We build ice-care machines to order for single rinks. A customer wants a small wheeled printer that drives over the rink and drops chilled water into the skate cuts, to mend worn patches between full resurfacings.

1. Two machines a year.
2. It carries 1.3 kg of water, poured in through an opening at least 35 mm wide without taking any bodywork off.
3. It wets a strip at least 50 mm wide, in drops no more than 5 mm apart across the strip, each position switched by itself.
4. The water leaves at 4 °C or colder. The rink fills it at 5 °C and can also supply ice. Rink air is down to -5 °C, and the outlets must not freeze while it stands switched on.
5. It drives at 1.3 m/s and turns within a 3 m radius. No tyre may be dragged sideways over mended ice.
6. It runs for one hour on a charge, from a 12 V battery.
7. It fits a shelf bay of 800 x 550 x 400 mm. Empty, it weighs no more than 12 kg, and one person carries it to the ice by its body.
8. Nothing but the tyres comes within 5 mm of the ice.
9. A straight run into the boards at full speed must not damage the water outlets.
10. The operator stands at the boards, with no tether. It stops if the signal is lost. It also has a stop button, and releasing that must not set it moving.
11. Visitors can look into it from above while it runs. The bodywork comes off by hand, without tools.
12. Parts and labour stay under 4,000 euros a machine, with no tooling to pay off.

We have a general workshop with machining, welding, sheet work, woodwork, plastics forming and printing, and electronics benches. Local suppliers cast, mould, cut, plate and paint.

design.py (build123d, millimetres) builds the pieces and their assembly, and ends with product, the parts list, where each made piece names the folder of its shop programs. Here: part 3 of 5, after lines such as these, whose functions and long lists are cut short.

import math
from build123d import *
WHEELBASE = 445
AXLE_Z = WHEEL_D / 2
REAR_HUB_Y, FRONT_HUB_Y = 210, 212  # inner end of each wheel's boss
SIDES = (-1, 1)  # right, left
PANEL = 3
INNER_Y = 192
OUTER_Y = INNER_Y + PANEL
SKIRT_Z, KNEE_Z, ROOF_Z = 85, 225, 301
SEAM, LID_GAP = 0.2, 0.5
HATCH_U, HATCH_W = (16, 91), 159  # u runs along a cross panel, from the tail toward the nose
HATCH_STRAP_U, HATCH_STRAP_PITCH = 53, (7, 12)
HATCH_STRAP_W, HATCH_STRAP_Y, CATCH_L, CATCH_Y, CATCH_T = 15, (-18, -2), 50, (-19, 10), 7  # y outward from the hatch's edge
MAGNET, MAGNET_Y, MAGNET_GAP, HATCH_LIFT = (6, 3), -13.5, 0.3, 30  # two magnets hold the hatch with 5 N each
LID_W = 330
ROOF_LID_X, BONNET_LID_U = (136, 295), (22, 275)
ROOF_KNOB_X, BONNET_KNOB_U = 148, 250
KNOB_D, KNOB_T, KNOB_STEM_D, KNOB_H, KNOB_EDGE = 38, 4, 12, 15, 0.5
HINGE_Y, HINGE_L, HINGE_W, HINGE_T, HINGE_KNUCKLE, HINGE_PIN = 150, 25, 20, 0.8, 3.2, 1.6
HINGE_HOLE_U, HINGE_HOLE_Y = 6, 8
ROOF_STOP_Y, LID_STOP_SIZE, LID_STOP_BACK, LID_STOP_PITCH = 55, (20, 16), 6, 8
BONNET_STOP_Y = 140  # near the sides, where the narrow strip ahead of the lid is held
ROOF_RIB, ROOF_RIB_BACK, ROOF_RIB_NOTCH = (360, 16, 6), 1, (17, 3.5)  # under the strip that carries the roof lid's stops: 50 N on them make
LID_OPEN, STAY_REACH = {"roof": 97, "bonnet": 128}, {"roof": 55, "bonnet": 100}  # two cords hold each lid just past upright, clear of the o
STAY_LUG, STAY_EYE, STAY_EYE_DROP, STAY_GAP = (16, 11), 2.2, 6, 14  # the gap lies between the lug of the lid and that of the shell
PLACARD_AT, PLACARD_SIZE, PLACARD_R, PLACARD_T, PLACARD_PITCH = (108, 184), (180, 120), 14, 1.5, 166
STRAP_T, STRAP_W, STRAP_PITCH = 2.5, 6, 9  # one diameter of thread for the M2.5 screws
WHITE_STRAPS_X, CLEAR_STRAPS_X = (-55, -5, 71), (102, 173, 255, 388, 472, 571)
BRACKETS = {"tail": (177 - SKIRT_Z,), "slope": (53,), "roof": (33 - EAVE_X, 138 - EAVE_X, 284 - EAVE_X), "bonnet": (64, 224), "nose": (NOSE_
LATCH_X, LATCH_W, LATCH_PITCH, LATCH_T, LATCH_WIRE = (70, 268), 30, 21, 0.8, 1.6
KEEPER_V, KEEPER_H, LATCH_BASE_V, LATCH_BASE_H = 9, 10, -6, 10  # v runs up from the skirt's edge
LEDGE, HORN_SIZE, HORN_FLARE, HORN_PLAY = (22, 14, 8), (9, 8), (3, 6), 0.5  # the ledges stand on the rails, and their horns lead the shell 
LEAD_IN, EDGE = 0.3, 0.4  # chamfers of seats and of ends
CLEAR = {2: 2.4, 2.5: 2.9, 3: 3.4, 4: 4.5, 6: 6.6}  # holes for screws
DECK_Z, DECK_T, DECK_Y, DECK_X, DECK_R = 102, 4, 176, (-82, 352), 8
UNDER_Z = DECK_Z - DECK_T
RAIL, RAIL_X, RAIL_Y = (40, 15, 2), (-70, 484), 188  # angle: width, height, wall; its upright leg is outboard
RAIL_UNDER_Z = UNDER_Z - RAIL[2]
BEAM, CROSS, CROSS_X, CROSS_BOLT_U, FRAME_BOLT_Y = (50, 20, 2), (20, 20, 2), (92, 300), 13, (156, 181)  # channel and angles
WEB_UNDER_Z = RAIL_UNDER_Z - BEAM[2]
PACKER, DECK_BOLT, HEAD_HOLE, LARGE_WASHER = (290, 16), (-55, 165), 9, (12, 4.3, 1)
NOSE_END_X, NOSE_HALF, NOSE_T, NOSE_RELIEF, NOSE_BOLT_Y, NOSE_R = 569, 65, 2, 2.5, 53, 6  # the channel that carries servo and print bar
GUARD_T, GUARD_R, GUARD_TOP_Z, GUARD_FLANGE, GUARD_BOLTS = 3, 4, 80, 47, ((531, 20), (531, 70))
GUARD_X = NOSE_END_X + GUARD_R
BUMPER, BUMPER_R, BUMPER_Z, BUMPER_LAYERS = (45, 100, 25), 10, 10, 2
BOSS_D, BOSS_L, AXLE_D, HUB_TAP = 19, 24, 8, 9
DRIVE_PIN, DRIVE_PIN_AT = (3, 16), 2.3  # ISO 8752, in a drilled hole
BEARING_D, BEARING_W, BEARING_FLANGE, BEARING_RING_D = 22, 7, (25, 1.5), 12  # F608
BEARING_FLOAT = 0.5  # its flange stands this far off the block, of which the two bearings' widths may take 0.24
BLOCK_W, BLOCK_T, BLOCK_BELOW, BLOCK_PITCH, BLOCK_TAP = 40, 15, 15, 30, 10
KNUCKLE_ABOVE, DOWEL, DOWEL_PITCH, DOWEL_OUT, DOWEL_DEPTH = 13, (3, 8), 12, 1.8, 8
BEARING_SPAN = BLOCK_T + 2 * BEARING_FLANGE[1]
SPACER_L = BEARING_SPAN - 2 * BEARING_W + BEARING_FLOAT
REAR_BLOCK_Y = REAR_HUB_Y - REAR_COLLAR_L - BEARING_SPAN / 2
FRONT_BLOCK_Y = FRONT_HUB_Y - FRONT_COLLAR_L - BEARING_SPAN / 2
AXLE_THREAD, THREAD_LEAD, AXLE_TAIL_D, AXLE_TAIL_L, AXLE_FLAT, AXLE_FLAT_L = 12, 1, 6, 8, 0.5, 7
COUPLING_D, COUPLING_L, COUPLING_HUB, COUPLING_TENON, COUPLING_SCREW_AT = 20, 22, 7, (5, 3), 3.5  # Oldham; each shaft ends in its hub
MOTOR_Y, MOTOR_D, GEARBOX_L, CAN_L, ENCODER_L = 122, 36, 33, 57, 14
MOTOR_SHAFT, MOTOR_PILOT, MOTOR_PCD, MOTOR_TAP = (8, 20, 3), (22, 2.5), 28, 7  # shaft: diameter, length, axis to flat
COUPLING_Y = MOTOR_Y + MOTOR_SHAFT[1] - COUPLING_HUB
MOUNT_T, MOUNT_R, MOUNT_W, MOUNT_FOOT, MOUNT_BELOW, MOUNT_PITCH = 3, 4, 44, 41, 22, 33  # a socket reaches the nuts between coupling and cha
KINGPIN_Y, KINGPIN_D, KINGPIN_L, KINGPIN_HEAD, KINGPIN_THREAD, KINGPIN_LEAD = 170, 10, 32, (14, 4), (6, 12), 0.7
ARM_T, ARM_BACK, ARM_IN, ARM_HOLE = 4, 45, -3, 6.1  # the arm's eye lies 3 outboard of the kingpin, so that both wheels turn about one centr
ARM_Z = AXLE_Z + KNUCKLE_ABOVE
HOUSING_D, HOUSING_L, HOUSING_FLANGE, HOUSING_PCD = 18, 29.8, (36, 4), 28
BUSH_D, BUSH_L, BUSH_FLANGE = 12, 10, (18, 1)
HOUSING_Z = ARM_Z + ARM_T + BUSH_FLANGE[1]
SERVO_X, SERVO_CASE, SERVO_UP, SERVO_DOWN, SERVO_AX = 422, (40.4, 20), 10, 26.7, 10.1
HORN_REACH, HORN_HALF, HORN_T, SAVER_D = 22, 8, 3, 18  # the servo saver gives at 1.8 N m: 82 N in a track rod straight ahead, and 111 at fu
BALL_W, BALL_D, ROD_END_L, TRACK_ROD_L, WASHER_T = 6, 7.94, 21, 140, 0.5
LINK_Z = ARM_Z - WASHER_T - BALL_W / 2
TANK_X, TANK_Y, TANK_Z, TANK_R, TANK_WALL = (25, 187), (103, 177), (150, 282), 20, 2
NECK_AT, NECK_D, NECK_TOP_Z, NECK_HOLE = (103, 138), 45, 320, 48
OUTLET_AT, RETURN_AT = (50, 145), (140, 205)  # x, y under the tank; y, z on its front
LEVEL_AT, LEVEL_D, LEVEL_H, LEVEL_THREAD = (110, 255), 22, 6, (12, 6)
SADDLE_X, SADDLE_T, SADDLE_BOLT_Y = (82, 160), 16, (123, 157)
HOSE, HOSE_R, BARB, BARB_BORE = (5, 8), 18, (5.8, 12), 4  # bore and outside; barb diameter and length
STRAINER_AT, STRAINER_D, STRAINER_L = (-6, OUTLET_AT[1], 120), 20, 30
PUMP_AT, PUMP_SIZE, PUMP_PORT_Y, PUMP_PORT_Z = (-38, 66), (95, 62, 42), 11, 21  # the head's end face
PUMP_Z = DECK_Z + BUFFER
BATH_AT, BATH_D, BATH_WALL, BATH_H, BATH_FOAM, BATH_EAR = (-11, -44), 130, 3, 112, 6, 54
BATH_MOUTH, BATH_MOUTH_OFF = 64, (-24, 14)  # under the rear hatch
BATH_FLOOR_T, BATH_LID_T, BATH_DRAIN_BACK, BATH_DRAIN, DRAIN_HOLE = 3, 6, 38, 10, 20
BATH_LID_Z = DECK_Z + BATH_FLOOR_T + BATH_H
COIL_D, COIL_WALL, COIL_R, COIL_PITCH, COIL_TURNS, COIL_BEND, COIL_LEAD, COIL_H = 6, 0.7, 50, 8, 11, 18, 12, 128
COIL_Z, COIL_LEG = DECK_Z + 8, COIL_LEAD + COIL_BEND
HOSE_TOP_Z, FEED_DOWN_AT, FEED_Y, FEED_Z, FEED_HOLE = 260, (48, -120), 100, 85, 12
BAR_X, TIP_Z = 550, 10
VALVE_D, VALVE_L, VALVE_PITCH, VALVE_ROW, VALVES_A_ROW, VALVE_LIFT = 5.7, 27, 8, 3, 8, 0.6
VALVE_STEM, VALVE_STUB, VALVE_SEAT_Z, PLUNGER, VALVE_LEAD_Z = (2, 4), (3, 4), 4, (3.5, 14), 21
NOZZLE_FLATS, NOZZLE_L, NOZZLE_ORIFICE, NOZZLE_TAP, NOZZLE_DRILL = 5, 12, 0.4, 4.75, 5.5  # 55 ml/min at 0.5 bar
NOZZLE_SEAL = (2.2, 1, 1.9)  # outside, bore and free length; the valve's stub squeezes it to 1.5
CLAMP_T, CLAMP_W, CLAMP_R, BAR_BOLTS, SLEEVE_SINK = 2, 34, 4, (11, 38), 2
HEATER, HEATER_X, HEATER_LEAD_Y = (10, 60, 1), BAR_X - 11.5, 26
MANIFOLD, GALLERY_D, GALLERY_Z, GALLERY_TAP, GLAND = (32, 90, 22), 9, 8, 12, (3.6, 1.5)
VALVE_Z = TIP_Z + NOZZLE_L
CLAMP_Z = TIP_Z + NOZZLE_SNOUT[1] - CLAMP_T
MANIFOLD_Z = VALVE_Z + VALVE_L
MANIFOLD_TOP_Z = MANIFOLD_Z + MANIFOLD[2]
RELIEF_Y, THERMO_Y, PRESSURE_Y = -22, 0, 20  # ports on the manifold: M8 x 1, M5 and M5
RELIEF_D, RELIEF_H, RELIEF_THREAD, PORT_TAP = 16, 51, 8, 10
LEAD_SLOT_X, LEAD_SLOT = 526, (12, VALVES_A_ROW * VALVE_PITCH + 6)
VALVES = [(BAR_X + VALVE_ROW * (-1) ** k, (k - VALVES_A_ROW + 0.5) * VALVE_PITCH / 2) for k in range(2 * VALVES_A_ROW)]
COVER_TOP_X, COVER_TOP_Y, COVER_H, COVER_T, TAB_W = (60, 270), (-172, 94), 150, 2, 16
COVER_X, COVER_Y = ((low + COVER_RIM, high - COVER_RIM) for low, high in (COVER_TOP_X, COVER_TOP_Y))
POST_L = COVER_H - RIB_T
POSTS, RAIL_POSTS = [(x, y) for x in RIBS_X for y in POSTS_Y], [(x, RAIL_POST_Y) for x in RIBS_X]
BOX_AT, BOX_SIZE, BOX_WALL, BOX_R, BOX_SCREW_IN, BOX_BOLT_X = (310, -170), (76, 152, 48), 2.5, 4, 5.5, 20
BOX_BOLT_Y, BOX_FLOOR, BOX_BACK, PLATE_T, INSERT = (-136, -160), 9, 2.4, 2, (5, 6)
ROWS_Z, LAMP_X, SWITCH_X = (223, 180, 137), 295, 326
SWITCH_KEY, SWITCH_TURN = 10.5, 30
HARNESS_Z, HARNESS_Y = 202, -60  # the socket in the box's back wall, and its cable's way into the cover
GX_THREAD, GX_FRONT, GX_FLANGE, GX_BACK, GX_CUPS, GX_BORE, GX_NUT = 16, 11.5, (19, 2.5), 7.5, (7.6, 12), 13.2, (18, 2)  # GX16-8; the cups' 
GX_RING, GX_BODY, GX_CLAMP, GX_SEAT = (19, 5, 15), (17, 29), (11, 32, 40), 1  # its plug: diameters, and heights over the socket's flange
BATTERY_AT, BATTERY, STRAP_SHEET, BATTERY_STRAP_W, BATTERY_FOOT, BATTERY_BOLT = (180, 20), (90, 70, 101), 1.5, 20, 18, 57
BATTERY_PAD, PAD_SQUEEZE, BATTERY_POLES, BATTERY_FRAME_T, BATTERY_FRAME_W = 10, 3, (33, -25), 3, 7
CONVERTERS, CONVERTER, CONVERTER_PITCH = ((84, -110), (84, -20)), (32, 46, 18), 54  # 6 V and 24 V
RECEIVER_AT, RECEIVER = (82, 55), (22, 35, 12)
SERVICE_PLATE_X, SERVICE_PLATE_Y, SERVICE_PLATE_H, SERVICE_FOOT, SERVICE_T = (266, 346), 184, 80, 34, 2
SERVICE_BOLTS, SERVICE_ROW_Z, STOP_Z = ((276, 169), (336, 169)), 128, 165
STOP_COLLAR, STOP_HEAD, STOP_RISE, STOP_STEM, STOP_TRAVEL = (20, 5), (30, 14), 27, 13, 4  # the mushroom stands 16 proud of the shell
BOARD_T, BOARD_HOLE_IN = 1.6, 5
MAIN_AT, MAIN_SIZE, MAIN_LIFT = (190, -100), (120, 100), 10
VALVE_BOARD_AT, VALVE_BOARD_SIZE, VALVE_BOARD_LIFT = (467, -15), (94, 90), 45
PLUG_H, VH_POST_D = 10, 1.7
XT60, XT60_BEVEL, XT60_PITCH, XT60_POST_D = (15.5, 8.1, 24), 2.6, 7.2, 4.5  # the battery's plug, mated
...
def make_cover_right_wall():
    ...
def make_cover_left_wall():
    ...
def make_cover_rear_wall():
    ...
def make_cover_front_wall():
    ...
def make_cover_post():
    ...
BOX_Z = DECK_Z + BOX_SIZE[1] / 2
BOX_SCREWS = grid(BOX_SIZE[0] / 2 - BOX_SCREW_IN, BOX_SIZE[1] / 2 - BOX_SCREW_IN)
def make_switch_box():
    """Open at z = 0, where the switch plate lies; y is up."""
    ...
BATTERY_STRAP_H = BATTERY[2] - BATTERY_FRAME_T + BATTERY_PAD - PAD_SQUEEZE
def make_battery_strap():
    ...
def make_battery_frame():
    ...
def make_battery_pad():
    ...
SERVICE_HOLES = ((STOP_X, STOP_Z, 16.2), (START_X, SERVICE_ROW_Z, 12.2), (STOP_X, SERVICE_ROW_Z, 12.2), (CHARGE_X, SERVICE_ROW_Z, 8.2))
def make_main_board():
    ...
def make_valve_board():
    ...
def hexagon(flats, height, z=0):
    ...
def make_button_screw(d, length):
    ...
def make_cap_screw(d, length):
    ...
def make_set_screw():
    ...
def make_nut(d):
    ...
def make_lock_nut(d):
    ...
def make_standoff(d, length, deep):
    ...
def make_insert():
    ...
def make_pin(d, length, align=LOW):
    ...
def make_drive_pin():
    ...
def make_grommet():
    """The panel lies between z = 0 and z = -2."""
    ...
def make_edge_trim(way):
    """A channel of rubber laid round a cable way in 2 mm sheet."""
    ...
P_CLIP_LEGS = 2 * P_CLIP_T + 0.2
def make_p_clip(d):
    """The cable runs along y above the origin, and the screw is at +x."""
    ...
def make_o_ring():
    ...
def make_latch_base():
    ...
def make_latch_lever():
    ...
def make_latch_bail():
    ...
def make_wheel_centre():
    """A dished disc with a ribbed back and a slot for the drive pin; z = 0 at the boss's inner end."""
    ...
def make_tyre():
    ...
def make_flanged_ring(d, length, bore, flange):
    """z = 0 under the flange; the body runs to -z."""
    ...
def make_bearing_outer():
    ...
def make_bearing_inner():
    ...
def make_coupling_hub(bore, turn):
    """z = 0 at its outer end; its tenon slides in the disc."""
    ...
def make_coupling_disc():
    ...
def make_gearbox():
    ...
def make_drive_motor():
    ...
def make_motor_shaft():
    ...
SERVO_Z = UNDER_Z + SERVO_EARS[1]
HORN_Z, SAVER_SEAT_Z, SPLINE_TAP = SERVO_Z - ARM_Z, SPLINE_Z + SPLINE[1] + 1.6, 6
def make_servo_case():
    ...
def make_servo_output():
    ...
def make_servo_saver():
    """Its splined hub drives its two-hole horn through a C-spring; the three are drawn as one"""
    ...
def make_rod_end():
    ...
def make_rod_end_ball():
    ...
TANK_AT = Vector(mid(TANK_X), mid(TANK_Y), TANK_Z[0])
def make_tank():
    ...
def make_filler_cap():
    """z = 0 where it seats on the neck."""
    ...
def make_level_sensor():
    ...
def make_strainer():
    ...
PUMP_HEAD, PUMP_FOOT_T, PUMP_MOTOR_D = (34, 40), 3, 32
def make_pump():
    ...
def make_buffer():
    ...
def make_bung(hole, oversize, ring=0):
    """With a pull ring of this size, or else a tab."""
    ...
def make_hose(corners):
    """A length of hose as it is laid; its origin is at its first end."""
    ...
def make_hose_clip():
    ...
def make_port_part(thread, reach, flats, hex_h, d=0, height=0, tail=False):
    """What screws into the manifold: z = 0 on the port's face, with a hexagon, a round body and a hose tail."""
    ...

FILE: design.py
def make_valve():
    with BuildPart() as valve:
        Cylinder(VALVE_D / 2, VALVE_L, align=LOW)
        Cylinder(VALVE_STEM[0] / 2, VALVE_L + VALVE_STEM[1] - 0.7, align=LOW)
        with Locations((0, 0, VALVE_L + VALVE_STEM[1])):
            Cone(VALVE_STEM[0] / 2, VALVE_STEM[0] / 2 - 0.25, 0.7, align=HIGH)  # leads through the O-ring
        Cylinder(VALVE_STUB[0] / 2, VALVE_STUB[1], align=HIGH)
        with Locations((0, 0, VALVE_SEAT_Z)):
            Cylinder(PLUNGER[0] / 2 + 0.05, PLUNGER[1] + VALVE_LIFT, align=LOW, mode=Mode.SUBTRACT)
        Hole(0.6)
    return valve.part


def make_plunger():
    with BuildPart() as plunger:
        Cylinder(PLUNGER[0] / 2, PLUNGER[1], align=LOW)
        Box(PLUNGER[0], 2, PLUNGER[1], align=LOW, mode=Mode.INTERSECT)  # the water passes along two flats
        with Locations((0, 0, PLUNGER[1])):
            Box(1.2, PLUNGER[0], 0.8, align=HIGH, mode=Mode.SUBTRACT)
    return plunger.part


def make_case(size, r=2):
    with BuildPart() as case:
        with BuildSketch():
            RectangleRounded(*size[:2], r)
        extrude(amount=size[2])
    return case.part


def make_battery():
    with BuildPart() as battery:
        add(make_case(BATTERY))
        with Locations(*[(j * BATTERY_POLES[0], BATTERY_POLES[1], BATTERY[2]) for j in SIDES]):
            Box(6.3, 4, 6, align=LOW)
    return battery.part


def make_converter():
    with BuildPart() as converter:
        add(make_case(CONVERTER))
        with BuildSketch():
            SlotCenterToCenter(CONVERTER_PITCH, 12, rotation=90)
            with GridLocations(0, CONVERTER_PITCH, 1, 2):
                Circle(CLEAR[3] / 2, mode=Mode.SUBTRACT)
        extrude(amount=2)
    return converter.part


def make_plug(length, width, height=PLUG_H):
    """A shrouded board socket with its keyed plug in it."""
    with BuildPart() as plug:
        Box(length, width, height * 0.7, align=LOW)
        Box(length - 1.2, width - 1.4, height, align=LOW)
        with Locations((0, width / 2 - 0.7, 0)):
            Box(2, 1.4, height - 1, align=LOW)  # key
    return plug.part


def make_jst(series, ways):
    pitch, width, _ = JST[series]
    return make_plug(ways * pitch + (0.6 if series == "VH" else pitch), width)


def make_xt60():
    """The board's half with the battery's in it; the bevelled end is minus."""
    with BuildPart() as plug:
        Box(*XT60, align=LOW)
        chamfer(plug.edges().filter_by(Axis.Z).group_by(Axis.X)[0], XT60_BEVEL)
    return plug.part


def make_box_socket():
    """z = 0 on its flange, inside the box."""
    with BuildPart() as socket:
        with Locations((0, 0, -GX_BACK)):
            Cylinder(GX_THREAD / 2, GX_BACK + GX_FRONT, align=LOW)
        chamfer(socket.edges().group_by(Axis.Z)[-1], EDGE)
        Cylinder(GX_FLANGE[0] / 2, GX_FLANGE[1], align=HIGH)
        with Locations((0, 0, GX_FRONT)):
            Hole(GX_BORE / 2, GX_FRONT - GX_SEAT)
        with Locations((0, 0), *PolarLocations(GX_CUPS[0] / 2, 7)):
            Cylinder(0.5, GX_CUPS[1], align=HIGH)  # solder cups
    return socket.part


def make_box_plug():
    """With its screwed ring and its cable clamp; it has the socket's origin."""
    (ring, ring_low, ring_top), (body, body_top), (clamp, neck, end), sleeve = GX_RING, GX_BODY, GX_CLAMP, GX_BORE - 0.3
    with BuildPart() as plug:
        with BuildSketch(Plane.XZ):
            Polygon((0, GX_SEAT), (sleeve / 2, GX_SEAT), (sleeve / 2, GX_FRONT), (GX_THREAD / 2, GX_FRONT), (GX_THREAD / 2, ring_low), (ring / 2, ring_low), (ring / 2, ring_top),
                    (body / 2, ring_top), (body / 2, body_top), (clamp / 2, neck), (clamp / 2, end), (0, end), align=None)
        revolve(axis=Axis.Z)
        with Locations((0, 0, mid((neck, end)))):
            Box(body, 5, 5)  # the clamp's ears
    return plug.part


def make_panel_part(hole, depth, head, proud, bore=0):
    """A barrel through a panel: z = 0 under its bezel, two lugs behind."""
    with BuildPart() as part:
        Cylinder(head / 2, proud, align=LOW)
        chamfer(part.edges().group_by(Axis.Z)[-1], 0.6)
        Cylinder(hole / 2, depth - 5, align=HIGH)
        with GridLocations(hole / 2, 0, 2, 1):
            Box(0.5, 2.8, depth, align=HIGH)
        if bore:
            Cylinder(bore / 2, proud, align=LOW, mode=Mode.SUBTRACT)
    return part.part


def make_dome(d, height):
    with BuildPart() as dome:
        Cylinder(d / 2, height, align=LOW)
        fillet(dome.edges().group_by(Axis.Z)[-1], d / 5)
    return dome.part


def make_button_body(hole, depth, bezel, stem, travel):
    """A push button's barrel, bored for its stem."""
    with BuildPart() as body:
        add(make_panel_part(hole, depth, *bezel))
        with Locations((0, 0, bezel[1])):
            Hole(stem / 2 + 0.05, bezel[1] + travel)
    return body.part


def make_stop_button():
    with BuildPart() as button:
        with Locations((0, 0, STOP_RISE)):
            Cylinder(STOP_HEAD[0] / 2, STOP_HEAD[1], align=HIGH)
        fillet(button.edges().group_by(Axis.Z)[-1], STOP_HEAD[1] / 2)
        fillet(button.edges().group_by(Axis.Z)[0], 1.5)
        Cylinder(STOP_STEM / 2, STOP_RISE - 1, align=LOW)
    return button.part


SWITCH_BODY, SWITCH_LUGS, SWITCH_BUSH, SWITCH_SHAFT, DIAL = (26, 14.5), 6, (10, 6), (6, 15, 1.5), (17, 5, 12)  # dial: diameter, lift, height


def make_rail_switch():
    """z = 0 on the back of the switch plate."""
    with BuildPart() as switch:
        Cylinder(SWITCH_BODY[0] / 2, SWITCH_BODY[1], align=HIGH)
        Cylinder(SWITCH_BUSH[0] / 2, SWITCH_BUSH[1], align=LOW)
        with Locations((0, -SWITCH_KEY)):
            Cylinder(1.4, PLATE_T - 0.2, align=LOW)
        with GridLocations(3, 0, 2, 1):
            Box(0.5, 2.8, SWITCH_BODY[1] + SWITCH_LUGS, align=HIGH)
        Hole(SWITCH_SHAFT[0] / 2 + 0.03, SWITCH_BUSH[1])
    return switch.part


def make_switch_shaft():
    d, length, flat = SWITCH_SHAFT
    with BuildPart() as shaft:
        with Locations((0, 0, -SWITCH_BUSH[1])):
            Cylinder(d / 2, length + SWITCH_BUSH[1], align=LOW)
        with Locations((flat + d / 2, 0, SWITCH_BUSH[1] + 1)):
            Box(d, d, length, align=LOW, mode=Mode.SUBTRACT)
    return shaft.part


def make_switch_nut():
    with BuildPart() as nut:
        Cylinder(11, 0.5, align=LOW)  # captive washer
        add(hexagon(14, 2.5))
        Hole(SWITCH_BUSH[0] / 2)
    return nut.part


def make_switch_knob():
    d, lift, height = DIAL
    with BuildPart() as knob:
        with BuildSketch(Plane.XY.offset(lift)):
            Circle(d / 2)
            with PolarLocations(d / 2 + 0.6, 12, 15):
                Circle(1.2, mode=Mode.SUBTRACT)
        extrude(amount=height)
        Cylinder(SWITCH_BUSH[0] / 2 + 0.5, SWITCH_BUSH[1] + 1, align=LOW, mode=Mode.SUBTRACT)
        with BuildSketch():
            Circle(SWITCH_SHAFT[0] / 2)
            add(area((SWITCH_SHAFT[2], d), about(d)), mode=Mode.SUBTRACT)
        extrude(amount=SWITCH_SHAFT[1], mode=Mode.SUBTRACT)
        with Locations((d / 4, 0, lift + height)):
            Box(d / 2, 1.4, 0.6, align=HIGH, mode=Mode.SUBTRACT)  # pointer
    return knob.part


# ---- Where each copy stands
def on(points, z, way=UP):
    return [at((x, y, z), way) for x, y in points]

def flank(side, points, y):
    """Places on a side of the shell, z outward."""
    return [at((x, side * y, z), (0, side, 0)) for x, z in points]


def flanks(points, y):
    return [p for s in SIDES for p in flank(s, points, y)]


def over(name, points, height=PANEL):
    return [FACETS[name] * Pos(u, y, height) for u, y in points]


def lifted(places, height, flip=False):
    return [p * Pos(0, 0, height) * (FLIP if flip else Location()) for p in places]


def axis_at(x, side, y, z=AXLE_Z):
    return at((x, side * y, z), (0, side, 0), BACK)


SIDE_PLANES = [at((0, y, 0), RIGHT) for y in (-INNER_Y, OUTER_Y)]
SEAM_STRAPS = [plane * Location((*crest(x)[0], z), (0, 0, crest(x)[1] + 90)) for plane, z in zip(SIDE_PLANES, (-STRAP_T, PANEL)) for x in WHITE_STRAPS_X + CLEAR_STRAPS_X]
HINGES = [p * HALF_TURN for p in over("roof", [(ROOF_LID_U[1], s * HINGE_Y) for s in SIDES])] + over("bonnet", [(BONNET_LID_U[0], s * HINGE_Y) for s in SIDES])
HINGE_SCREWS = [[h * Pos(side * HINGE_HOLE_U, j * HINGE_HOLE_Y, HINGE_T) for h in HINGES for j in SIDES] for side in SIDES]
LID_STOPS = over("roof", [(ROOF_LID_U[0], s * ROOF_STOP_Y) for s in SIDES], -STRAP_T) + [p * HALF_TURN for p in over("bonnet", [(BONNET_LID_U[1], s * BONNET_STOP_Y) for s in SIDES], -STRAP_T)]
KNOBS = over("roof", [(ROOF_KNOB_U, 0)]) + over("bonnet", [(BONNET_KNOB_U, 0)])
STAY_U, STAY_Y = {"roof": ROOF_LID_U[1] - STAY_REACH["roof"], "bonnet": BONNET_LID_U[0] + STAY_REACH["bonnet"]}, (LID_W + LID_GAP - STAY_GAP) / 2
STAY_LUGS = [FACETS[lid] * at((u, s * (STAY_Y + j * (STAY_GAP + PANEL) / 2), 0), RIGHT) for lid, u in STAY_U.items() for s in SIDES for j in SIDES]  # the lid's, then the shell's
CORDS = {f"{lid.capitalize()} cord": [Pos(p.position) for p in over(lid, [(u, s * STAY_Y) for s in SIDES], -STAY_EYE_DROP)] for lid, u in STAY_U.items()}
RESTS = [at((x, s * OUTER_Y, SKIRT_Z), (0, s, 0), (-s, 0, 0)) for s in SIDES for x in LATCH_X]
OFF_SLOPE = Plane(FACETS["slope"]).z_dir
CATCHES = [FACETS["slope"] * Location((HATCH_STRAP_U, s * HATCH_W / 2, 0), (0, 0, 90 - 90 * s)) for s in SIDES]
HUBS = [axis_at(x, s, y) for x, y in ((0, REAR_HUB_Y), (WHEELBASE, FRONT_HUB_Y)) for s in SIDES]  # right rear, left rear, right front, left front
BLOCKS = [axis_at(x, s, y) for x, y in ((0, REAR_BLOCK_Y), (WHEELBASE, FRONT_BLOCK_Y)) for s in SIDES]
BEARINGS = [p for b in BLOCKS for p in (b * Pos(0, 0, BLOCK_T / 2), b * FLIP * Pos(0, 0, BLOCK_T / 2 + BEARING_FLOAT))]
MOTORS = [axis_at(0, s, MOTOR_Y) for s in SIDES]
COUPLINGS = [axis_at(0, s, COUPLING_Y) for s in SIDES]
KINGPINS = [(WHEELBASE, s * KINGPIN_Y) for s in SIDES]
SERVO = at((SERVO_X, 0, SERVO_Z), DOWN, BACK)
LINK_X, ARM_EYE_Y = WHEELBASE - ARM_BACK, KINGPIN_Y - ARM_IN
EYES = [(LINK_X, s * y) for s in SIDES for y in (ARM_EYE_Y, HORN_HALF)]  # right arm, horn; left arm, horn
ROD_ENDS = [at((LINK_X, s * y, LINK_Z), (0, s * j, 0)) for s in SIDES for y, j in ((ARM_EYE_Y, 1), (HORN_HALF, -1))]
BOX = at((*BOX_AT, BOX_Z), RIGHT)
BOX_SOCKET = at((BOX_AT[0], BOX_AT[1] + BOX_SIZE[2] - BOX_BACK, HARNESS_Z), LEFT)
SWITCHES = [at((SWITCH_X, BOX_AT[1], z), RIGHT) for z in ROWS_Z]
LAMPS = [at((LAMP_X, BOX_AT[1] - PLATE_T, z), RIGHT) for z in ROWS_Z]
LAMP_COLOURS = ("Red", "Green", "Blue")
CLIP_BOLTS = [at((CROSS_X[0], y, MOTOR_CLIP_BOLT_Z), BACK) for y in MOTOR_CLIPS_Y] + on([SENSOR_CLIP_BOLT], UNDER_Z)
STOP_BUTTON, START_BUTTON, FUSE_HOLDER, CHARGE_SOCKET = (at((x, SERVICE_PLATE_Y, z), LEFT) for x, z, _ in SERVICE_HOLES)
LAMP_DEPTH, STOP_DEPTH, START_DEPTH, FUSE_DEPTH, CHARGE_DEPTH = 23, 34, 23, 42, 20
MAIN_Z, VALVE_BOARD_Z, COVER_TOP_Z, STRAP_Z = DECK_Z + MAIN_LIFT, UNDER_Z + VALVE_BOARD_LIFT, DECK_Z + COVER_H, DECK_Z + BATTERY_FRAME_T
STANDOFFS = {"Short standoff": (3, MAIN_LIFT, 5), "Tall standoff": (3, VALVE_BOARD_LIFT, 8), "Bar standoff": (4, RAIL_UNDER_Z - MANIFOLD_TOP_Z, 10)}  # thread, length, depth
GALLERY_ENDS = [at((BAR_X, s * MANIFOLD[1] / 2, MANIFOLD_Z + GALLERY_Z), (0, s, 0)) for s in SIDES]
FEED_HEX_H, THERMO_H, PRESSURE_H = 5, 14, 22

PUMP_IN, PUMP_OUT = ((PUMP_AT[0] - 1, PUMP_AT[1] + s * PUMP_PORT_Y, PUMP_Z + PUMP_PORT_Z) for s in (1, -1))
HOSE_TURN_X, COIL_END_Z = PUMP_AT[0] - 32, COIL_Z + COIL_H - BARB[1]
FEED_END_Z, RETURN_TOP_Z = MANIFOLD_Z + GALLERY_Z, MANIFOLD_TOP_Z + RELIEF_H + 30
RISER_AT, OVER_PUMP_Z = (COIL_LEGS[0][0], 32), PUMP_OUT[2] + 40
HOSES = {
    "Tank hose": [(*OUTLET_AT, TANK_Z[0] - 1), (*OUTLET_AT, STRAINER_AT[2]), (STRAINER_AT[0] + STRAINER_L / 2 + 1, *STRAINER_AT[1:])],
    "Suction hose": [(STRAINER_AT[0] - STRAINER_L / 2 - 1, *STRAINER_AT[1:]), (HOSE_TURN_X, *STRAINER_AT[1:]), (HOSE_TURN_X, *PUMP_IN[1:]), PUMP_IN],
    "Cooler hose": [PUMP_OUT, (HOSE_TURN_X, *PUMP_OUT[1:]), (HOSE_TURN_X, PUMP_OUT[1], OVER_PUMP_Z), (*RISER_AT, OVER_PUMP_Z), (*RISER_AT, HOSE_TOP_Z),
                    (*COIL_LEGS[0], HOSE_TOP_Z), (*COIL_LEGS[0], COIL_END_Z)],
    "Feed hose": [(*COIL_LEGS[1], COIL_END_Z), (*COIL_LEGS[1], HOSE_TOP_Z), (*FEED_DOWN_AT, HOSE_TOP_Z), (*FEED_DOWN_AT, FEED_Z), (FEED_DOWN_AT[0], FEED_Y, FEED_Z),
                  (BAR_X - 38, FEED_Y, FEED_Z), (BAR_X, FEED_Y, FEED_END_Z), (BAR_X, MANIFOLD[1] / 2 + FEED_HEX_H + 1, FEED_END_Z)],
    "Return hose": [(BAR_X, RELIEF_Y, MANIFOLD_TOP_Z + RELIEF_H + 1), (BAR_X, RELIEF_Y, RETURN_TOP_Z), (BAR_X, 40, RETURN_TOP_Z), (532, 85, 144), (490, 112, 141),
                    (440, 135, 175), (405, RETURN_AT[0], 190), (300, *RETURN_AT), (TANK_X[1] + 1, *RETURN_AT)]}
HOSE_CLIPS = [Location(Plane(Vector(a) + (way := (Vector(b) - Vector(a)).normalized()) * 5, z_dir=way)) for c in HOSES.values() for a, b in (c[:2], c[:-3:-1])]

FRAME_SCREWS, STOP_SCREWS = both(CROSS_BOLTS) + NOSE_BOLTS, both([STOP_BOLT])
PLACES = {
    "Deck": [Pos(0, 0, UNDER_Z)], "Right rail": [Pos(0, -RAIL_Y, RAIL_UNDER_Z)], "Left rail": [Pos(0, RAIL_Y, RAIL_UNDER_Z)],
    "Axle beam": [Pos(0, 0, RAIL_UNDER_Z)], "Cross member": [Pos(x, 0, RAIL_UNDER_Z) for x in CROSS_X], "Front member": [Pos(RAIL_X[1], 0, RAIL_UNDER_Z) * HALF_TURN],
    "Nose plate": [Pos(0, 0, RAIL_UNDER_Z)], "Frame screw": on(FRAME_SCREWS, UNDER_Z), "Frame nut": on(FRAME_SCREWS, WEB_UNDER_Z, DOWN),
    "Bar guard": [Pos(GUARD_AT)], "Guard screw": flanks(GUARD_BOLTS, NOSE_HALF + GUARD_T), "Guard nut": lifted(flanks(GUARD_BOLTS, NOSE_HALF), -NOSE_T, True),
    "Bumper pad": [Pos(GUARD_X + GUARD_T, 0, BUMPER_Z + k * BUMPER[2]) for k in range(BUMPER_LAYERS)],
    "Deck packer": on([(0, 0), (CROSS_X[0] + CROSS[0] / 2, 0)], RAIL_UNDER_Z),
    "Deck washer": on(both([DECK_BOLT]), DECK_Z), "Deck screw": on(both([DECK_BOLT]), DECK_Z + LARGE_WASHER[2]), "Deck nut": on(both([DECK_BOLT]), RAIL_UNDER_Z, DOWN),
    "Shell rest": RESTS, "Rest screw": on(both(REST_BOLTS), UNDER_Z), "Latch base": RESTS, "Latch lever": RESTS, "Latch bail": RESTS,
    "Latch screw": [p * Pos(x, v, LATCH_T) for p in RESTS for x, v in latch_screws(LATCH_BASE_V)],
    # wheels
    "Bearing block": [axis_at(0, s, REAR_BLOCK_Y) * Rot(0, 0, 90 - 90 * s) for s in SIDES], "Block screw": on(both(BLOCK_BOLTS), UNDER_Z),
    "Block dowel": on(both(DOWELS), WEB_UNDER_Z + DOWEL_OUT - DOWEL[1]),
    "Knuckle block": [axis_at(WHEELBASE, s, FRONT_BLOCK_Y) * Rot(0, 0, 90 - 90 * s) for s in SIDES],
    "Bearing outer ring": BEARINGS, "Bearing inner ring": BEARINGS,
    "Wheel centre": HUBS, "Tyre": HUBS, "Rear axle": HUBS[:2], "Front axle": HUBS[2:],
    "Drive pin": [h * at((-DRIVE_PIN[1] / 2, 0, DRIVE_PIN_AT), AHEAD) for h in HUBS],
    "Hub washer": lifted(HUBS, BOSS_L), "Hub screw": lifted(HUBS, BOSS_L + LARGE_WASHER[2]),
    "Axle spacer": [p for k in (1, 2) for p in lifted(BLOCKS, BEARING_SPAN / 2 - k * (BEARING_W + SPACER_L))],
    "Axle nut": lifted(BLOCKS, BEARING_SPAN / 2 - 2 * (BEARING_W + SPACER_L), True),
    "Motor bracket": [m * Rot(0, 0, 90 - 90 * s) for m, s in zip(MOTORS, SIDES)], "Gearbox": MOTORS, "Drive motor": MOTORS, "Motor shaft": MOTORS,
    "Motor screw": [m * Pos(x, y, MOUNT_T) for m in MOTORS for x, y in circle_of(MOTOR_PCD)],
    "Bracket bolt": on(both(MOUNT_BOLTS), UNDER_Z), "Bracket nut": on(both(MOUNT_BOLTS), WEB_UNDER_Z - MOUNT_T, DOWN),
    "Coupling": COUPLINGS, "Coupling disc": lifted(COUPLINGS, COUPLING_L / 2), "Coupling hub": lifted(COUPLINGS, COUPLING_L, True),
    "Coupling screw": [c * at((flat + 5, 0, z), AHEAD) for c in COUPLINGS for flat, z in ((MOTOR_SHAFT[2], COUPLING_SCREW_AT), (AXLE_TAIL_D / 2 - AXLE_FLAT, COUPLING_L - COUPLING_SCREW_AT))],
    # steering
    "Kingpin housing": on(KINGPINS, HOUSING_Z), "Kingpin bush": on(KINGPINS, HOUSING_Z, DOWN) + on(KINGPINS, HOUSING_Z + HOUSING_L),
    "Housing screw": on(both(HOUSING_BOLTS), UNDER_Z), "Housing nut": on(both(HOUSING_BOLTS), RAIL_UNDER_Z - HOUSING_FLANGE[1], DOWN),
    "Steering stop": on(STOP_SCREWS, UNDER_Z), "Stop nut": on(STOP_SCREWS, WEB_UNDER_Z, DOWN),
    "Steering arm": [at((x, y, ARM_Z + ARM_T / 2), (0, 0, s)) for (x, y), s in zip(KINGPINS, SIDES)],
    "Knuckle screw": on(both([(WHEELBASE + x, KINGPIN_Y + y) for x, y in KNUCKLE_SCREWS]), ARM_Z + ARM_T),
    "Kingpin": on(KINGPINS, ARM_Z + ARM_T), "Kingpin nut": on(KINGPINS, ARM_Z, DOWN),
    "Servo case": [SERVO], "Servo output": [SERVO], "Servo saver": [SERVO], "Saver screw": lifted([SERVO], SAVER_SEAT_Z),
    "Servo washer": on(SERVO_BOLTS, SERVO_Z), "Servo screw": on(SERVO_BOLTS, SERVO_Z + WASHER_T), "Servo nut": on(SERVO_BOLTS, RAIL_UNDER_Z, DOWN),
    "Rod end": ROD_ENDS, "Rod end ball": ROD_ENDS, "Rod nut": lifted(ROD_ENDS, -ROD_END_L, True),
    "Track rod": [at((LINK_X, s * (mid((ARM_EYE_Y, HORN_HALF)) + TRACK_ROD_L / 2), LINK_Z), (0, s, 0)) for s in SIDES],
    "Link washer": on(EYES, ARM_Z, DOWN), "Link screw": on(EYES, LINK_Z - BALL_W / 2, DOWN),
    # water
    "Tank saddle": [at((x, mid(TANK_Y), DECK_Z), AHEAD) for x in SADDLE_X], "Tank": [Pos(TANK_AT)], "Filler cap": on([NECK_AT], NECK_TOP_Z),
    "Tank screw": on(SADDLE_BOLTS[0], UNDER_Z, DOWN) + on(SADDLE_BOLTS[1], RAIL_UNDER_Z, DOWN),
    "Level sensor": [at((LEVEL_AT[0], TANK_Y[0], LEVEL_AT[1]), RIGHT)], "Strainer": [at(STRAINER_AT, AHEAD)],
    "Pump": on([PUMP_AT], PUMP_Z), "Pump buffer": on(PUMP_FEET, DECK_Z), "Buffer nut": on(PUMP_FEET, UNDER_Z, DOWN), "Pump nut": on(PUMP_FEET, PUMP_Z + PUMP_FOOT_T),
    "Bath floor": on([BATH_AT], DECK_Z), "Bath wall": on([BATH_AT], DECK_Z + BATH_FLOOR_T), "Bath sleeve": on([BATH_AT], DECK_Z + BATH_FLOOR_T),
    "Bath lid": on([BATH_AT], BATH_LID_Z), "Bath bung": [Pos(BATH_AT) * Pos(*BATH_MOUTH_OFF, BATH_LID_Z + BATH_LID_T)], "Cooling coil": [Location((*BATH_AT, COIL_Z), (0, 0, -90))],
    "Drain bung": on([BATH_DRAIN_AT], DECK_Z, DOWN), "Bath screw": on(BATH_BOLTS, DECK_Z + BATH_FLOOR_T), "Bath nut": on(BATH_BOLTS, UNDER_Z, DOWN),
    **{name: [Pos(corners[0])] for name, corners in HOSES.items()}, "Hose clip": HOSE_CLIPS, "Lead trim": [Pos(LEAD_SLOT_X, 0, mid((RAIL_UNDER_Z, UNDER_Z)))],
    "Grommet": [at((x, FEED_Y, FEED_Z), BACK) for x in (*CROSS_X, RAIL_X[1] - CROSS[2])] + on(SENSOR_PORTS, UNDER_Z),
    "Manifold": on([(BAR_X, 0)], MANIFOLD_Z), "Drain plug": GALLERY_ENDS[:1], "Feed tail": GALLERY_ENDS[1:],
    "Relief valve": on([(BAR_X, RELIEF_Y)], MANIFOLD_TOP_Z), "Thermistor": on([(BAR_X, THERMO_Y)], MANIFOLD_TOP_Z), "Pressure sensor": on([(BAR_X, PRESSURE_Y)], MANIFOLD_TOP_Z),
    "Valve": on(VALVES, VALVE_Z), "Valve plunger": on(VALVES, VALVE_Z + VALVE_SEAT_Z), "Valve O-ring": on(VALVES, MANIFOLD_Z + GLAND[1] - 0.55), "Nozzle": on(VALVES, TIP_Z),
    "Nozzle seal": on(VALVES, mid((TIP_Z + NOZZLE_L - NOZZLE_DRILL, VALVE_Z - VALVE_STUB[1])) - NOZZLE_SEAL[2] / 2),
    "Clamp plate": on([(BAR_X, 0)], CLAMP_Z), "Clamp sleeve": on(BAR_POSTS, CLAMP_Z + CLAMP_T), "Clamp screw": on(BAR_POSTS, CLAMP_Z, DOWN),
    "Nozzle heater": on([(HEATER_X, 0)], CLAMP_Z + CLAMP_T), "Bar standoff": on(BAR_POSTS, MANIFOLD_TOP_Z), "Bar screw": on(BAR_POSTS, UNDER_Z),
    # electrics
    "Battery": on([BATTERY_AT], DECK_Z), "Battery frame": on([BATTERY_AT], DECK_Z), "Battery strap": on([BATTERY_AT], STRAP_Z),
    "Battery pad": on([BATTERY_AT], STRAP_Z + BATTERY_STRAP_H - BATTERY_PAD),
    "Battery screw": on(BATTERY_BOLTS, STRAP_Z + STRAP_SHEET), "Battery nut": on(BATTERY_BOLTS, UNDER_Z, DOWN),
    "Servo converter": on(CONVERTERS[:1], DECK_Z), "Valve converter": on(CONVERTERS[1:], DECK_Z),
    "Converter screw": on(CONVERTER_BOLTS, DECK_Z + 2), "Converter nut": on(CONVERTER_BOLTS, UNDER_Z, DOWN), "Receiver": on([RECEIVER_AT], DECK_Z),
    "Main board": on([MAIN_AT], MAIN_Z), "Valve board": on([VALVE_BOARD_AT], VALVE_BOARD_Z),
    "Short standoff": on(MAIN_POSTS, DECK_Z), "Tall standoff": on(VALVE_BOARD_POSTS, UNDER_Z), "Standoff screw": on(MAIN_POSTS, UNDER_Z, DOWN) + on(VALVE_BOARD_POSTS, RAIL_UNDER_Z, DOWN),
    "Board screw": on(MAIN_POSTS, MAIN_Z + BOARD_T) + on(VALVE_BOARD_POSTS, VALVE_BOARD_Z + BOARD_T),
    **{plug: [Location((x, y, MAIN_Z + BOARD_T), (0, 0, turn)) for name, x, y, turn in SOCKETS.values() if name == plug] for plug in BOARD_PLUGS},
    "Link plug": [Location((*LINK_SOCKET, VALVE_BOARD_Z + BOARD_T), (0, 0, 90))], "Valve plug": [Location((*VALVE_SOCKET, VALVE_BOARD_Z + BOARD_T), (0, 0, 90))],
    "Cover right wall": [at((mid(COVER_X), COVER_Y[0] + COVER_T / 2, DECK_Z), RIGHT)], "Cover left wall": [at((mid(COVER_X), COVER_Y[1] - COVER_T / 2, DECK_Z), RIGHT)],
    "Cover rear wall": [at((COVER_X[0] + COVER_T / 2, mid(COVER_Y), DECK_Z), AHEAD)], "Cover front wall": [at((COVER_X[1] - COVER_T / 2, mid(COVER_Y), DECK_Z), AHEAD)],
    "Short trim": [at((LEVEL_AT[0], COVER_Y[1] - COVER_T / 2, WIRE_Z), RIGHT), at((COVER_X[0] + COVER_T / 2, PUMP_WIRE_Y, PUMP_WIRE_Z), AHEAD)],
    "Long trim": [at((COVER_X[1] - COVER_T / 2, y, z), AHEAD) for y, z in FRONT_WAYS],
    "Motor cable clip": [at((CROSS_X[0], y, MOTOR_CLIP_Z), BACK, UP) for y in MOTOR_CLIPS_Y], "Sensor cable clip": [at((*SENSOR_CLIP_AT, UNDER_Z), UP, RIGHT)],
    "Clip screw": lifted(CLIP_BOLTS, P_CLIP_LEGS), "Clip nut": lifted(CLIP_BOLTS, -CROSS[2], True),
    "Cover post": on(POSTS + RAIL_POSTS, DECK_Z), "Post screw": on(POSTS, UNDER_Z, DOWN) + on(RAIL_POSTS, RAIL_UNDER_Z, DOWN),
    "Cover top": [Pos(0, 0, COVER_TOP_Z)], "Cover screw": on(POSTS + RAIL_POSTS, COVER_TOP_Z + COVER_T),
    "Rear rib": [Pos(0, 0, DECK_Z + POST_L)], "Front rib": [Pos(0, 0, DECK_Z + POST_L)], "Rib screw": on(RIB_SCREWS, COVER_TOP_Z + COVER_T), "Small rib screw": on(CLUSTER_SCREWS, COVER_TOP_Z + COVER_T),
    "Switch box": [BOX], "Box screw": on(BOX_BOLTS, UNDER_Z, DOWN) + on(BOX_RAIL_BOLTS, RAIL_UNDER_Z, DOWN), "Box insert": on(BOX_BOLTS + BOX_RAIL_BOLTS, DECK_Z, DOWN),
    "Box socket": [BOX_SOCKET], "Box socket nut": lifted([BOX_SOCKET], BOX_BACK), "Box plug": [BOX_SOCKET],
    "Switch plate": [BOX], "Plate screw": [BOX * Pos(x, y, PLATE_T) for x, y in BOX_SCREWS],
    "Rail switch": SWITCHES, "Switch shaft": SWITCHES, "Switch nut": lifted(SWITCHES, PLATE_T), "Switch knob": SWITCHES,
    **{f"{colour} {part}": [place] for colour, place in zip(LAMP_COLOURS, LAMPS) for part in ("lamp", "lens")}, "Lamp nut": lifted(LAMPS, -PLATE_T, True),
    "Service plate": [Pos(mid(SERVICE_PLATE_X), SERVICE_PLATE_Y, DECK_Z)], "Service screw": on(SERVICE_BOLTS, DECK_Z + SERVICE_T), "Service nut": on(SERVICE_BOLTS, RAIL_UNDER_Z, DOWN),
    "Stop switch": [STOP_BUTTON], "Stop button": [STOP_BUTTON], "Stop switch nut": lifted([STOP_BUTTON], -SERVICE_T, True),
    "Start switch": [START_BUTTON], "Start button": [START_BUTTON], "Start switch nut": lifted([START_BUTTON], -SERVICE_T, True),
    "Fuse holder": [FUSE_HOLDER], "Fuse holder nut": lifted([FUSE_HOLDER], -SERVICE_T, True),
    "Charging socket": [CHARGE_SOCKET], "Socket nut": lifted([CHARGE_SOCKET], -SERVICE_T, True),
    # shell
    "Right side": SIDE_PLANES[:1], "Left side": SIDE_PLANES[1:], "Tail corner": SIDE_PLANES, "Canopy side": SIDE_PLANES,
    "Seam strap": SEAM_STRAPS, "Seam screw": flanks([p for j in SIDES for p in seam_holes(WHITE_STRAPS_X + CLEAR_STRAPS_X, j)], OUTER_Y),
    "Corner bracket": [FACETS[name] * Location((u, s * INNER_Y, 0), (0, 0, 90 + 90 * s)) for s in SIDES for name, us in BRACKETS.items() for u in us],
    "Side screw": flanks(SIDE_SCREWS, OUTER_Y), "Panel screw": [p for name in BRACKETS for p in over(name, bracket_holes(name))],
    "Keeper": RESTS, "Keeper strap": [p * Pos(0, KEEPER_V, -PANEL - STRAP_T) for p in RESTS], "Keeper screw": flanks(KEEPER_SCREWS, OUTER_Y + LATCH_T),
    "Shell ledge": [at((x, s * (INNER_Y - LEDGE[2] / 2), RAIL_UNDER_Z + RAIL[1]), (0, -j, 0), (j, 0, 0)) for s in SIDES for j, x in zip(SIDES, RAIL_X)],
    "Placard": flank(-1, [PLACARD_AT], OUTER_Y), "Placard screw": flank(-1, PLACARD_SCREWS, OUTER_Y + PLACARD_T), "Placard nut": lifted(flank(-1, PLACARD_SCREWS, INNER_Y), 0, True),
    "Tail panel": [FACETS["tail"]], "Rear slope": [FACETS["slope"]], "Rear hatch": [FACETS["slope"]], "Rear roof": [FACETS["roof"]], "Roof": [FACETS["roof"]],
    "Bonnet": [FACETS["bonnet"]], "Nose strip": [FACETS["nose"]], "Roof lid": [FACETS["roof"]], "Bonnet lid": [FACETS["bonnet"]],
    "Hatch strap": lifted(CATCHES, -STRAP_T), "Hatch screw": [c * Pos(u, y, PANEL) for c in CATCHES for u, y in hatch_screws(-1)],
    "Hatch catch": CATCHES, "Hatch magnet": [c * Pos(0, MAGNET_Y, -CATCH_RECESS - MAGNET[1]) for c in CATCHES],
    "Catch screw": [c * Pos(u, y, PANEL) for c in CATCHES for u, y in hatch_screws(1)], "Catch nut": [c * Pos(u, y, -CATCH_T) * FLIP for c in CATCHES for u, y in hatch_screws(1)],
    "Lid stop": LID_STOPS, "Lid stop screw": [p * Pos(-LID_STOP_BACK, j * LID_STOP_PITCH / 2, STRAP_T + PANEL) for p in LID_STOPS for j in SIDES],

    "Roof rib": [at((ROOF_LID_X[0] - ROOF_RIB_BACK - ROOF_RIB[2] / 2, 0, ROOF_Z), AHEAD)], "Stay lug": STAY_LUGS, **CORDS,
    "Hinge fixed leaf": HINGES, "Hinge moving leaf": HINGES,
    "Hinge screw": HINGE_SCREWS[0], "Hinge nut": lifted(HINGE_SCREWS[0], -HINGE_T - PANEL, True),
    "Lid screw": HINGE_SCREWS[1], "Lid nut": lifted(HINGE_SCREWS[1], -HINGE_T - PANEL, True),
    "Lid knob": KNOBS, "Knob screw": lifted(KNOBS, KNOB_H), "Knob nut": lifted(KNOBS, -PANEL, True),
}


def copies(name, shape):
    return [place * shape for place in PLACES[name]]


def n(name, *numbers):
    """The names of a piece's copies: those with these numbers, or all."""
    return [f"{name}-{k}" for k in numbers or range(1, len(PLACES[name]) + 1)]


def put(name, way=None, travel=40, only=(), along=()):
    """Steps of assembly for copies of a piece. Each comes along way, or else down its own z; along names the other parts of its unit."""
    steps = {}
    for copy in n(name, *only):
        number = int(copy.rpartition("-")[2])
        own = Plane(PLACES[name][number - 1]).z_dir
        coming = way(own) if callable(way) else way or own
        steps.setdefault(tuple(round(v, 5) + 0.0 for v in coming), []).extend([copy, *(f"{other}-{number}" for other in along)])
    return [{"put": names, "from": coming, "travel": travel} for coming, names in steps.items()]


def behind(way):
    return -way


def bolt(screw, nut, travel=40):
    return put(screw, travel=travel) + put(nut, travel=15)


def group(name, steps, way, travel=60):
    return [{"group": name, "steps": steps}, {"put": [f"@{name}"], **({"path": way} if isinstance(way, list) else {"from": way, "travel": travel})}]


def half(name, side):
    """The numbers of the copies on the right or the left."""
    return [k + 1 for k, place in enumerate(PLACES[name]) if place.position.Y * side > 0]


def cable(d, colour, *corners):
    return {"d": d, "finish": f"{colour} plastic", "through": [["chassis", [round(v, 2) for v in p], [round(v, 4) for v in way]] for p, way in rounded_way(corners, 3.1 * d)]}


def into(socket, z, dx=0, dy=0):
    """The last two corners of a cable: over its socket on the main board, and in the plug."""
    plug, x, y, _ = SOCKETS[socket]
    return (x + dx, y + dy, z), (x + dx, y + dy, MAIN_Z + BOARD_T + (PLUG_H if plug in PLUGS else XT60[2]))


def made(name, material, finish, **more):
    return {name: {"folder": name.lower().replace(" ", "_"), "material": material, "finish": finish, **more}}


def unit(name, bought, material, finish, grams, *threads, **more):
    return {name: {"bought": bought, "material": material, "finish": finish, "grams": grams, **({"threads": list(threads)} if threads else {}), **more}}


def standard(size, *names, finish="stainless steel"):
    return {name: {"bought": size, "finish": finish} for name in names}


def thread(male, d, pitch, start, end):
    start, end = ((0, 0, p) if isinstance(p, (int, float)) else p for p in (start, end))
    return {"male": male, "d": d, "pitch": pitch, "from": list(start), "to": list(end)}


if __name__ == "__main__":
    shell_screw, m3_nut, m4_nut = make_button_screw(2.5, 6), make_lock_nut(3), make_lock_nut(4)
    assembly = Compound(children=[
        *copies("Deck", make_deck()),  # Deck
        *copies("Right rail", make_right_rail()),  # Right rail
        *copies("Left rail", make_left_rail()),  # Left rail
        *copies("Axle beam", make_axle_beam()),  # Axle beam
        *copies("Cross member", make_cross_member()),  # Cross member
        *copies("Front member", make_front_member()),  # Front member
        *copies("Nose plate", make_nose_plate()),  # Nose plate
        *copies("Frame screw", make_button_screw(4, 12)),  # Frame screw
        *copies("Frame nut", m4_nut),  # Frame nut
        *copies("Bar guard", make_bar_guard()),  # Bar guard
        *copies("Guard screw", make_button_screw(4, 12)),  # Guard screw
        *copies("Guard nut", m4_nut),  # Guard nut
        *copies("Bumper pad", make_bumper_pad()),  # Bumper pad
        *copies("Deck packer", make_deck_packer()),  # Deck packer
        *copies("Deck washer", make_sleeve(*LARGE_WASHER)),  # Deck washer
        *copies("Deck screw", make_button_screw(4, 14)),  # Deck screw
        *copies("Deck nut", m4_nut),  # Deck nut
        *copies("Shell rest", make_shell_rest()),  # Shell rest
        *copies("Rest screw", make_button_screw(4, 10)),  # Rest screw
        *copies("Latch base", make_latch_base()),  # Latch base
        *copies("Latch lever", make_latch_lever()),  # Latch lever
        *copies("Latch bail", make_latch_bail()),  # Latch bail
        *copies("Latch screw", shell_screw),  # Latch screw
        *copies("Bearing block", make_bearing_block()),  # Bearing block
        *copies("Block screw", make_cap_screw(4, 12)),  # Block screw
        *copies("Block dowel", make_pin(*DOWEL)),  # Block dowel
        *copies("Knuckle block", make_knuckle_block()),  # Knuckle block
        *copies("Bearing outer ring", make_bearing_outer()),  # Bearing outer ring
        *copies("Bearing inner ring", make_bearing_inner()),  # Bearing inner ring
        *copies("Wheel centre", make_wheel_centre()),  # Wheel centre
        *copies("Tyre", make_tyre()),  # Tyre
        *copies("Rear axle", make_rear_axle()),  # Rear axle
        *copies("Front axle", make_front_axle()),  # Front axle
        *copies("Drive pin", make_drive_pin()),  # Drive pin
        *copies("Hub washer", make_sleeve(*LARGE_WASHER)),  # Hub washer
        *copies("Hub screw", make_button_screw(4, 8)),  # Hub screw
        *copies("Axle spacer", make_axle_spacer()),  # Axle spacer
        *copies("Axle nut", make_lock_nut(8)),  # Axle nut
        *copies("Motor bracket", make_motor_bracket()),  # Motor bracket
        *copies("Gearbox", make_gearbox()),  # Gearbox
        *copies("Drive motor", make_drive_motor()),  # Drive motor
        *copies("Motor shaft", make_motor_shaft()),  # Motor shaft
        *copies("Motor screw", make_cap_screw(3, 8)),  # Motor screw
        *copies("Bracket bolt", make_button_screw(4, 14)),  # Bracket bolt
        *copies("Bracket nut", m4_nut),  # Bracket nut
        *copies("Coupling", make_coupling_hub(MOTOR_SHAFT[0] + 0.02, 0)),  # Coupling
        *copies("Coupling disc", make_coupling_disc()),  # Coupling disc
        *copies("Coupling hub", make_coupling_hub(AXLE_TAIL_D, 90)),  # Coupling hub
        *copies("Coupling screw", make_set_screw()),  # Coupling screw
        *copies("Kingpin housing", make_kingpin_housing()),  # Kingpin housing
        *copies("Kingpin bush", make_flanged_ring(BUSH_D, BUSH_L, KINGPIN_D + 0.03, BUSH_FLANGE)),  # Kingpin bush
        *copies("Housing screw", make_cap_screw(3, 12)),  # Housing screw
        *copies("Housing nut", m3_nut),  # Housing nut
        *copies("Steering stop", make_cap_screw(6, 25)),  # Steering stop
        *copies("Stop nut", make_lock_nut(6)),  # Stop nut
        *copies("Steering arm", make_steering_arm()),  # Steering arm
        *copies("Knuckle screw", make_button_screw(4, 12)),  # Knuckle screw
        *copies("Kingpin", make_kingpin()),  # Kingpin
        *copies("Kingpin nut", make_lock_nut(6)),  # Kingpin nut
        *copies("Servo case", make_servo_case()),  # Servo case
        *copies("Servo output", make_servo_output()),  # Servo output
        *copies("Servo saver", make_servo_saver()),  # Servo saver
        *copies("Saver screw", make_button_screw(3, 6)),  # Saver screw
        *copies("Servo screw", make_button_screw(3, 12)),  # Servo screw
        *copies("Servo washer", make_sleeve(7, 3.2, WASHER_T)),  # Servo washer
        *copies("Servo nut", m3_nut),  # Servo nut
        *copies("Rod end", make_rod_end()),  # Rod end
        *copies("Rod end ball", make_rod_end_ball()),  # Rod end ball
        *copies("Rod nut", make_nut(3)),  # Rod nut
        *copies("Track rod", make_track_rod()),  # Track rod
        *copies("Link washer", make_sleeve(7, 3.2, WASHER_T)),  # Link washer
        *copies("Link screw", make_cap_screw(3, 10)),  # Link screw
        *copies("Tank saddle", make_tank_saddle()),  # Tank saddle
        *copies("Tank", make_tank()),  # Tank
        *copies("Filler cap", make_filler_cap()),  # Filler cap
        *copies("Tank screw", make_cap_screw(4, 60)),  # Tank screw
        *copies("Level sensor", make_level_sensor()),  # Level sensor
        *copies("Strainer", make_strainer()),  # Strainer
        *copies("Pump", make_pump()),  # Pump
        *copies("Pump buffer", make_buffer()),  # Pump buffer
        *copies("Buffer nut", make_nut(4)),  # Buffer nut
        *copies("Pump nut", m4_nut),  # Pump nut
        *copies("Bath floor", make_bath_floor()),  # Bath floor
        *copies("Bath wall", make_bath_wall()),  # Bath wall
        *copies("Bath sleeve", make_sleeve(BATH_D + 2 * BATH_FOAM, BATH_D, BATH_H)),  # Bath sleeve
        *copies("Bath lid", make_bath_lid()),  # Bath lid
        *copies("Bath bung", make_bung(BATH_MOUTH, 0.6)),  # Bath bung
        *copies("Cooling coil", make_cooling_coil()),  # Cooling coil
        *copies("Drain bung", make_bung(BATH_DRAIN, 0.5, 28)),  # Drain bung
        *copies("Bath screw", make_button_screw(4, 14)),  # Bath screw
        *copies("Bath nut", m4_nut),  # Bath nut
        *copies("Tank hose", make_hose(HOSES["Tank hose"])),  # Tank hose
        *copies("Suction hose", make_hose(HOSES["Suction hose"])),  # Suction hose
        *copies("Cooler hose", make_hose(HOSES["Cooler hose"])),  # Cooler hose
        *copies("Feed hose", make_hose(HOSES["Feed hose"])),  # Feed hose
        *copies("Return hose", make_hose(HOSES["Return hose"])),  # Return hose
        *copies("Hose clip", make_hose_clip()),  # Hose clip
        *copies("Grommet", make_grommet()),  # Grommet
        *copies("Lead trim", make_edge_trim(LEAD_SLOT)),  # Lead trim
        *copies("Manifold", make_manifold()),  # Manifold
        *copies("Drain plug", make_port_part(10, 10, 14, 6)),  # Drain plug
        *copies("Feed tail", make_port_part(10, 10, 14, FEED_HEX_H, tail=True)),  # Feed tail
        *copies("Relief valve", make_port_part(RELIEF_THREAD, 7, 13, 8, RELIEF_D, RELIEF_H, tail=True)),  # Relief valve
        *copies("Thermistor", make_port_part(5, 5, 8, 6, 5, THERMO_H)),  # Thermistor
        *copies("Pressure sensor", make_port_part(5, 5, 12, 8, 11, PRESSURE_H)),  # Pressure sensor
        *copies("Valve", make_valve()),  # Valve
        *copies("Valve plunger", make_plunger()),  # Valve plunger
        *copies("Valve O-ring", make_o_ring()),  # Valve O-ring
        *copies("Nozzle", make_nozzle()),  # Nozzle
        *copies("Nozzle seal", make_sleeve(*NOZZLE_SEAL)),  # Nozzle seal
        *copies("Clamp plate", make_clamp_plate()),  # Clamp plate
        *copies("Clamp sleeve", make_clamp_sleeve()),  # Clamp sleeve
        *copies("Clamp screw", make_cap_screw(4, 65)),  # Clamp screw
        *copies("Nozzle heater", make_case(HEATER, 1)),  # Nozzle heater
        *copies("Bar standoff", make_standoff(*STANDOFFS["Bar standoff"])),  # Bar standoff
        *copies("Bar screw", make_button_screw(4, 10)),  # Bar screw
        *copies("Battery", make_battery()),  # Battery
        *copies("Battery frame", make_battery_frame()),  # Battery frame
        *copies("Battery strap", make_battery_strap()),  # Battery strap
        *copies("Battery pad", make_battery_pad()),  # Battery pad
        *copies("Battery screw", make_button_screw(4, 16)),  # Battery screw
        *copies("Battery nut", m4_nut),  # Battery nut
        *copies("Servo converter", make_converter()),  # Servo converter
        *copies("Valve converter", make_converter()),  # Valve converter
        *copies("Converter screw", make_button_screw(3, 12)),  # Converter screw
        *copies("Converter nut", m3_nut),  # Converter nut
        *copies("Receiver", make_case(RECEIVER)),  # Receiver
        *copies("Main board", make_main_board()),  # Main board
        *copies("Valve board", make_valve_board()),  # Valve board
        *copies("Short standoff", make_standoff(*STANDOFFS["Short standoff"])),  # Short standoff
        *copies("Tall standoff", make_standoff(*STANDOFFS["Tall standoff"])),  # Tall standoff
        *copies("Standoff screw", make_button_screw(3, 8)),  # Standoff screw
        *copies("Board screw", make_button_screw(3, 6)),  # Board screw
        *copies("Two-way plug", make_jst(*PLUGS["Two-way plug"])),  # Two-way plug
        *copies("Three-way plug", make_jst(*PLUGS["Three-way plug"])),  # Three-way plug
        *copies("Four-way plug", make_jst(*PLUGS["Four-way plug"])),  # Four-way plug
        *copies("Five-way plug", make_jst(*PLUGS["Five-way plug"])),  # Five-way plug
        *copies("Six-way plug", make_jst(*PLUGS["Six-way plug"])),  # Six-way plug
        *copies("Seven-way plug", make_jst(*PLUGS["Seven-way plug"])),  # Seven-way plug
        *copies("Eight-way plug", make_jst(*PLUGS["Eight-way plug"])),  # Eight-way plug
        *copies("Battery plug", make_xt60()),  # Battery plug
        *copies("Heater plug", make_jst(*PLUGS["Heater plug"])),  # Heater plug
        *copies("Charge plug", make_jst(*PLUGS["Charge plug"])),  # Charge plug
        *copies("Thermistor plug", make_jst(*PLUGS["Thermistor plug"])),  # Thermistor plug
        *copies("Sensor plug", make_jst(*PLUGS["Sensor plug"])),  # Sensor plug
        *copies("Stop plug", make_jst(*PLUGS["Stop plug"])),  # Stop plug
        *copies("Link plug", make_jst(*PLUGS["Seven-way plug"])),  # Link plug
        *copies("Valve plug", make_plug(VALVE_PLUG[1], VALVE_PLUG[0], VALVE_PLUG[2])),  # Valve plug
        *copies("Cover right wall", make_cover_right_wall()),  # Cover right wall
        *copies("Cover left wall", make_cover_left_wall()),  # Cover left wall
        *copies("Cover rear wall", make_cover_rear_wall()),  # Cover rear wall
        *copies("Cover front wall", make_cover_front_wall()),  # Cover front wall
        *copies("Short trim", make_edge_trim(SHORT_WAY)),  # Short trim
        *copies("Long trim", make_edge_trim(LONG_WAY)),  # Long trim
        *copies("Motor cable clip", make_p_clip(MOTOR_CLIP_D)),  # Motor cable clip
        *copies("Sensor cable clip", make_p_clip(SENSOR_CLIP_D)),  # Sensor cable clip
        *copies("Clip screw", make_button_screw(4, 12)),  # Clip screw
        *copies("Clip nut", m4_nut),  # Clip nut
        *copies("Cover post", make_cover_post()),  # Cover post
        *copies("Post screw", make_button_screw(4, 14)),  # Post screw
        *copies("Cover top", make_cover_top()),  # Cover top
        *copies("Cover screw", make_button_screw(4, 12)),  # Cover screw
        *copies("Rear rib", make_rear_rib()),  # Rear rib
        *copies("Front rib", make_front_rib()),  # Front rib
        *copies("Rib screw", make_button_screw(3, 6)),  # Rib screw
        *copies("Small rib screw", shell_screw),  # Small rib screw
        *copies("Switch box", make_switch_box()),  # Switch box
        *copies("Box screw", make_button_screw(4, 12)),  # Box screw
        *copies("Box insert", make_insert()),  # Box insert
        *copies("Box socket", make_box_socket()),  # Box socket
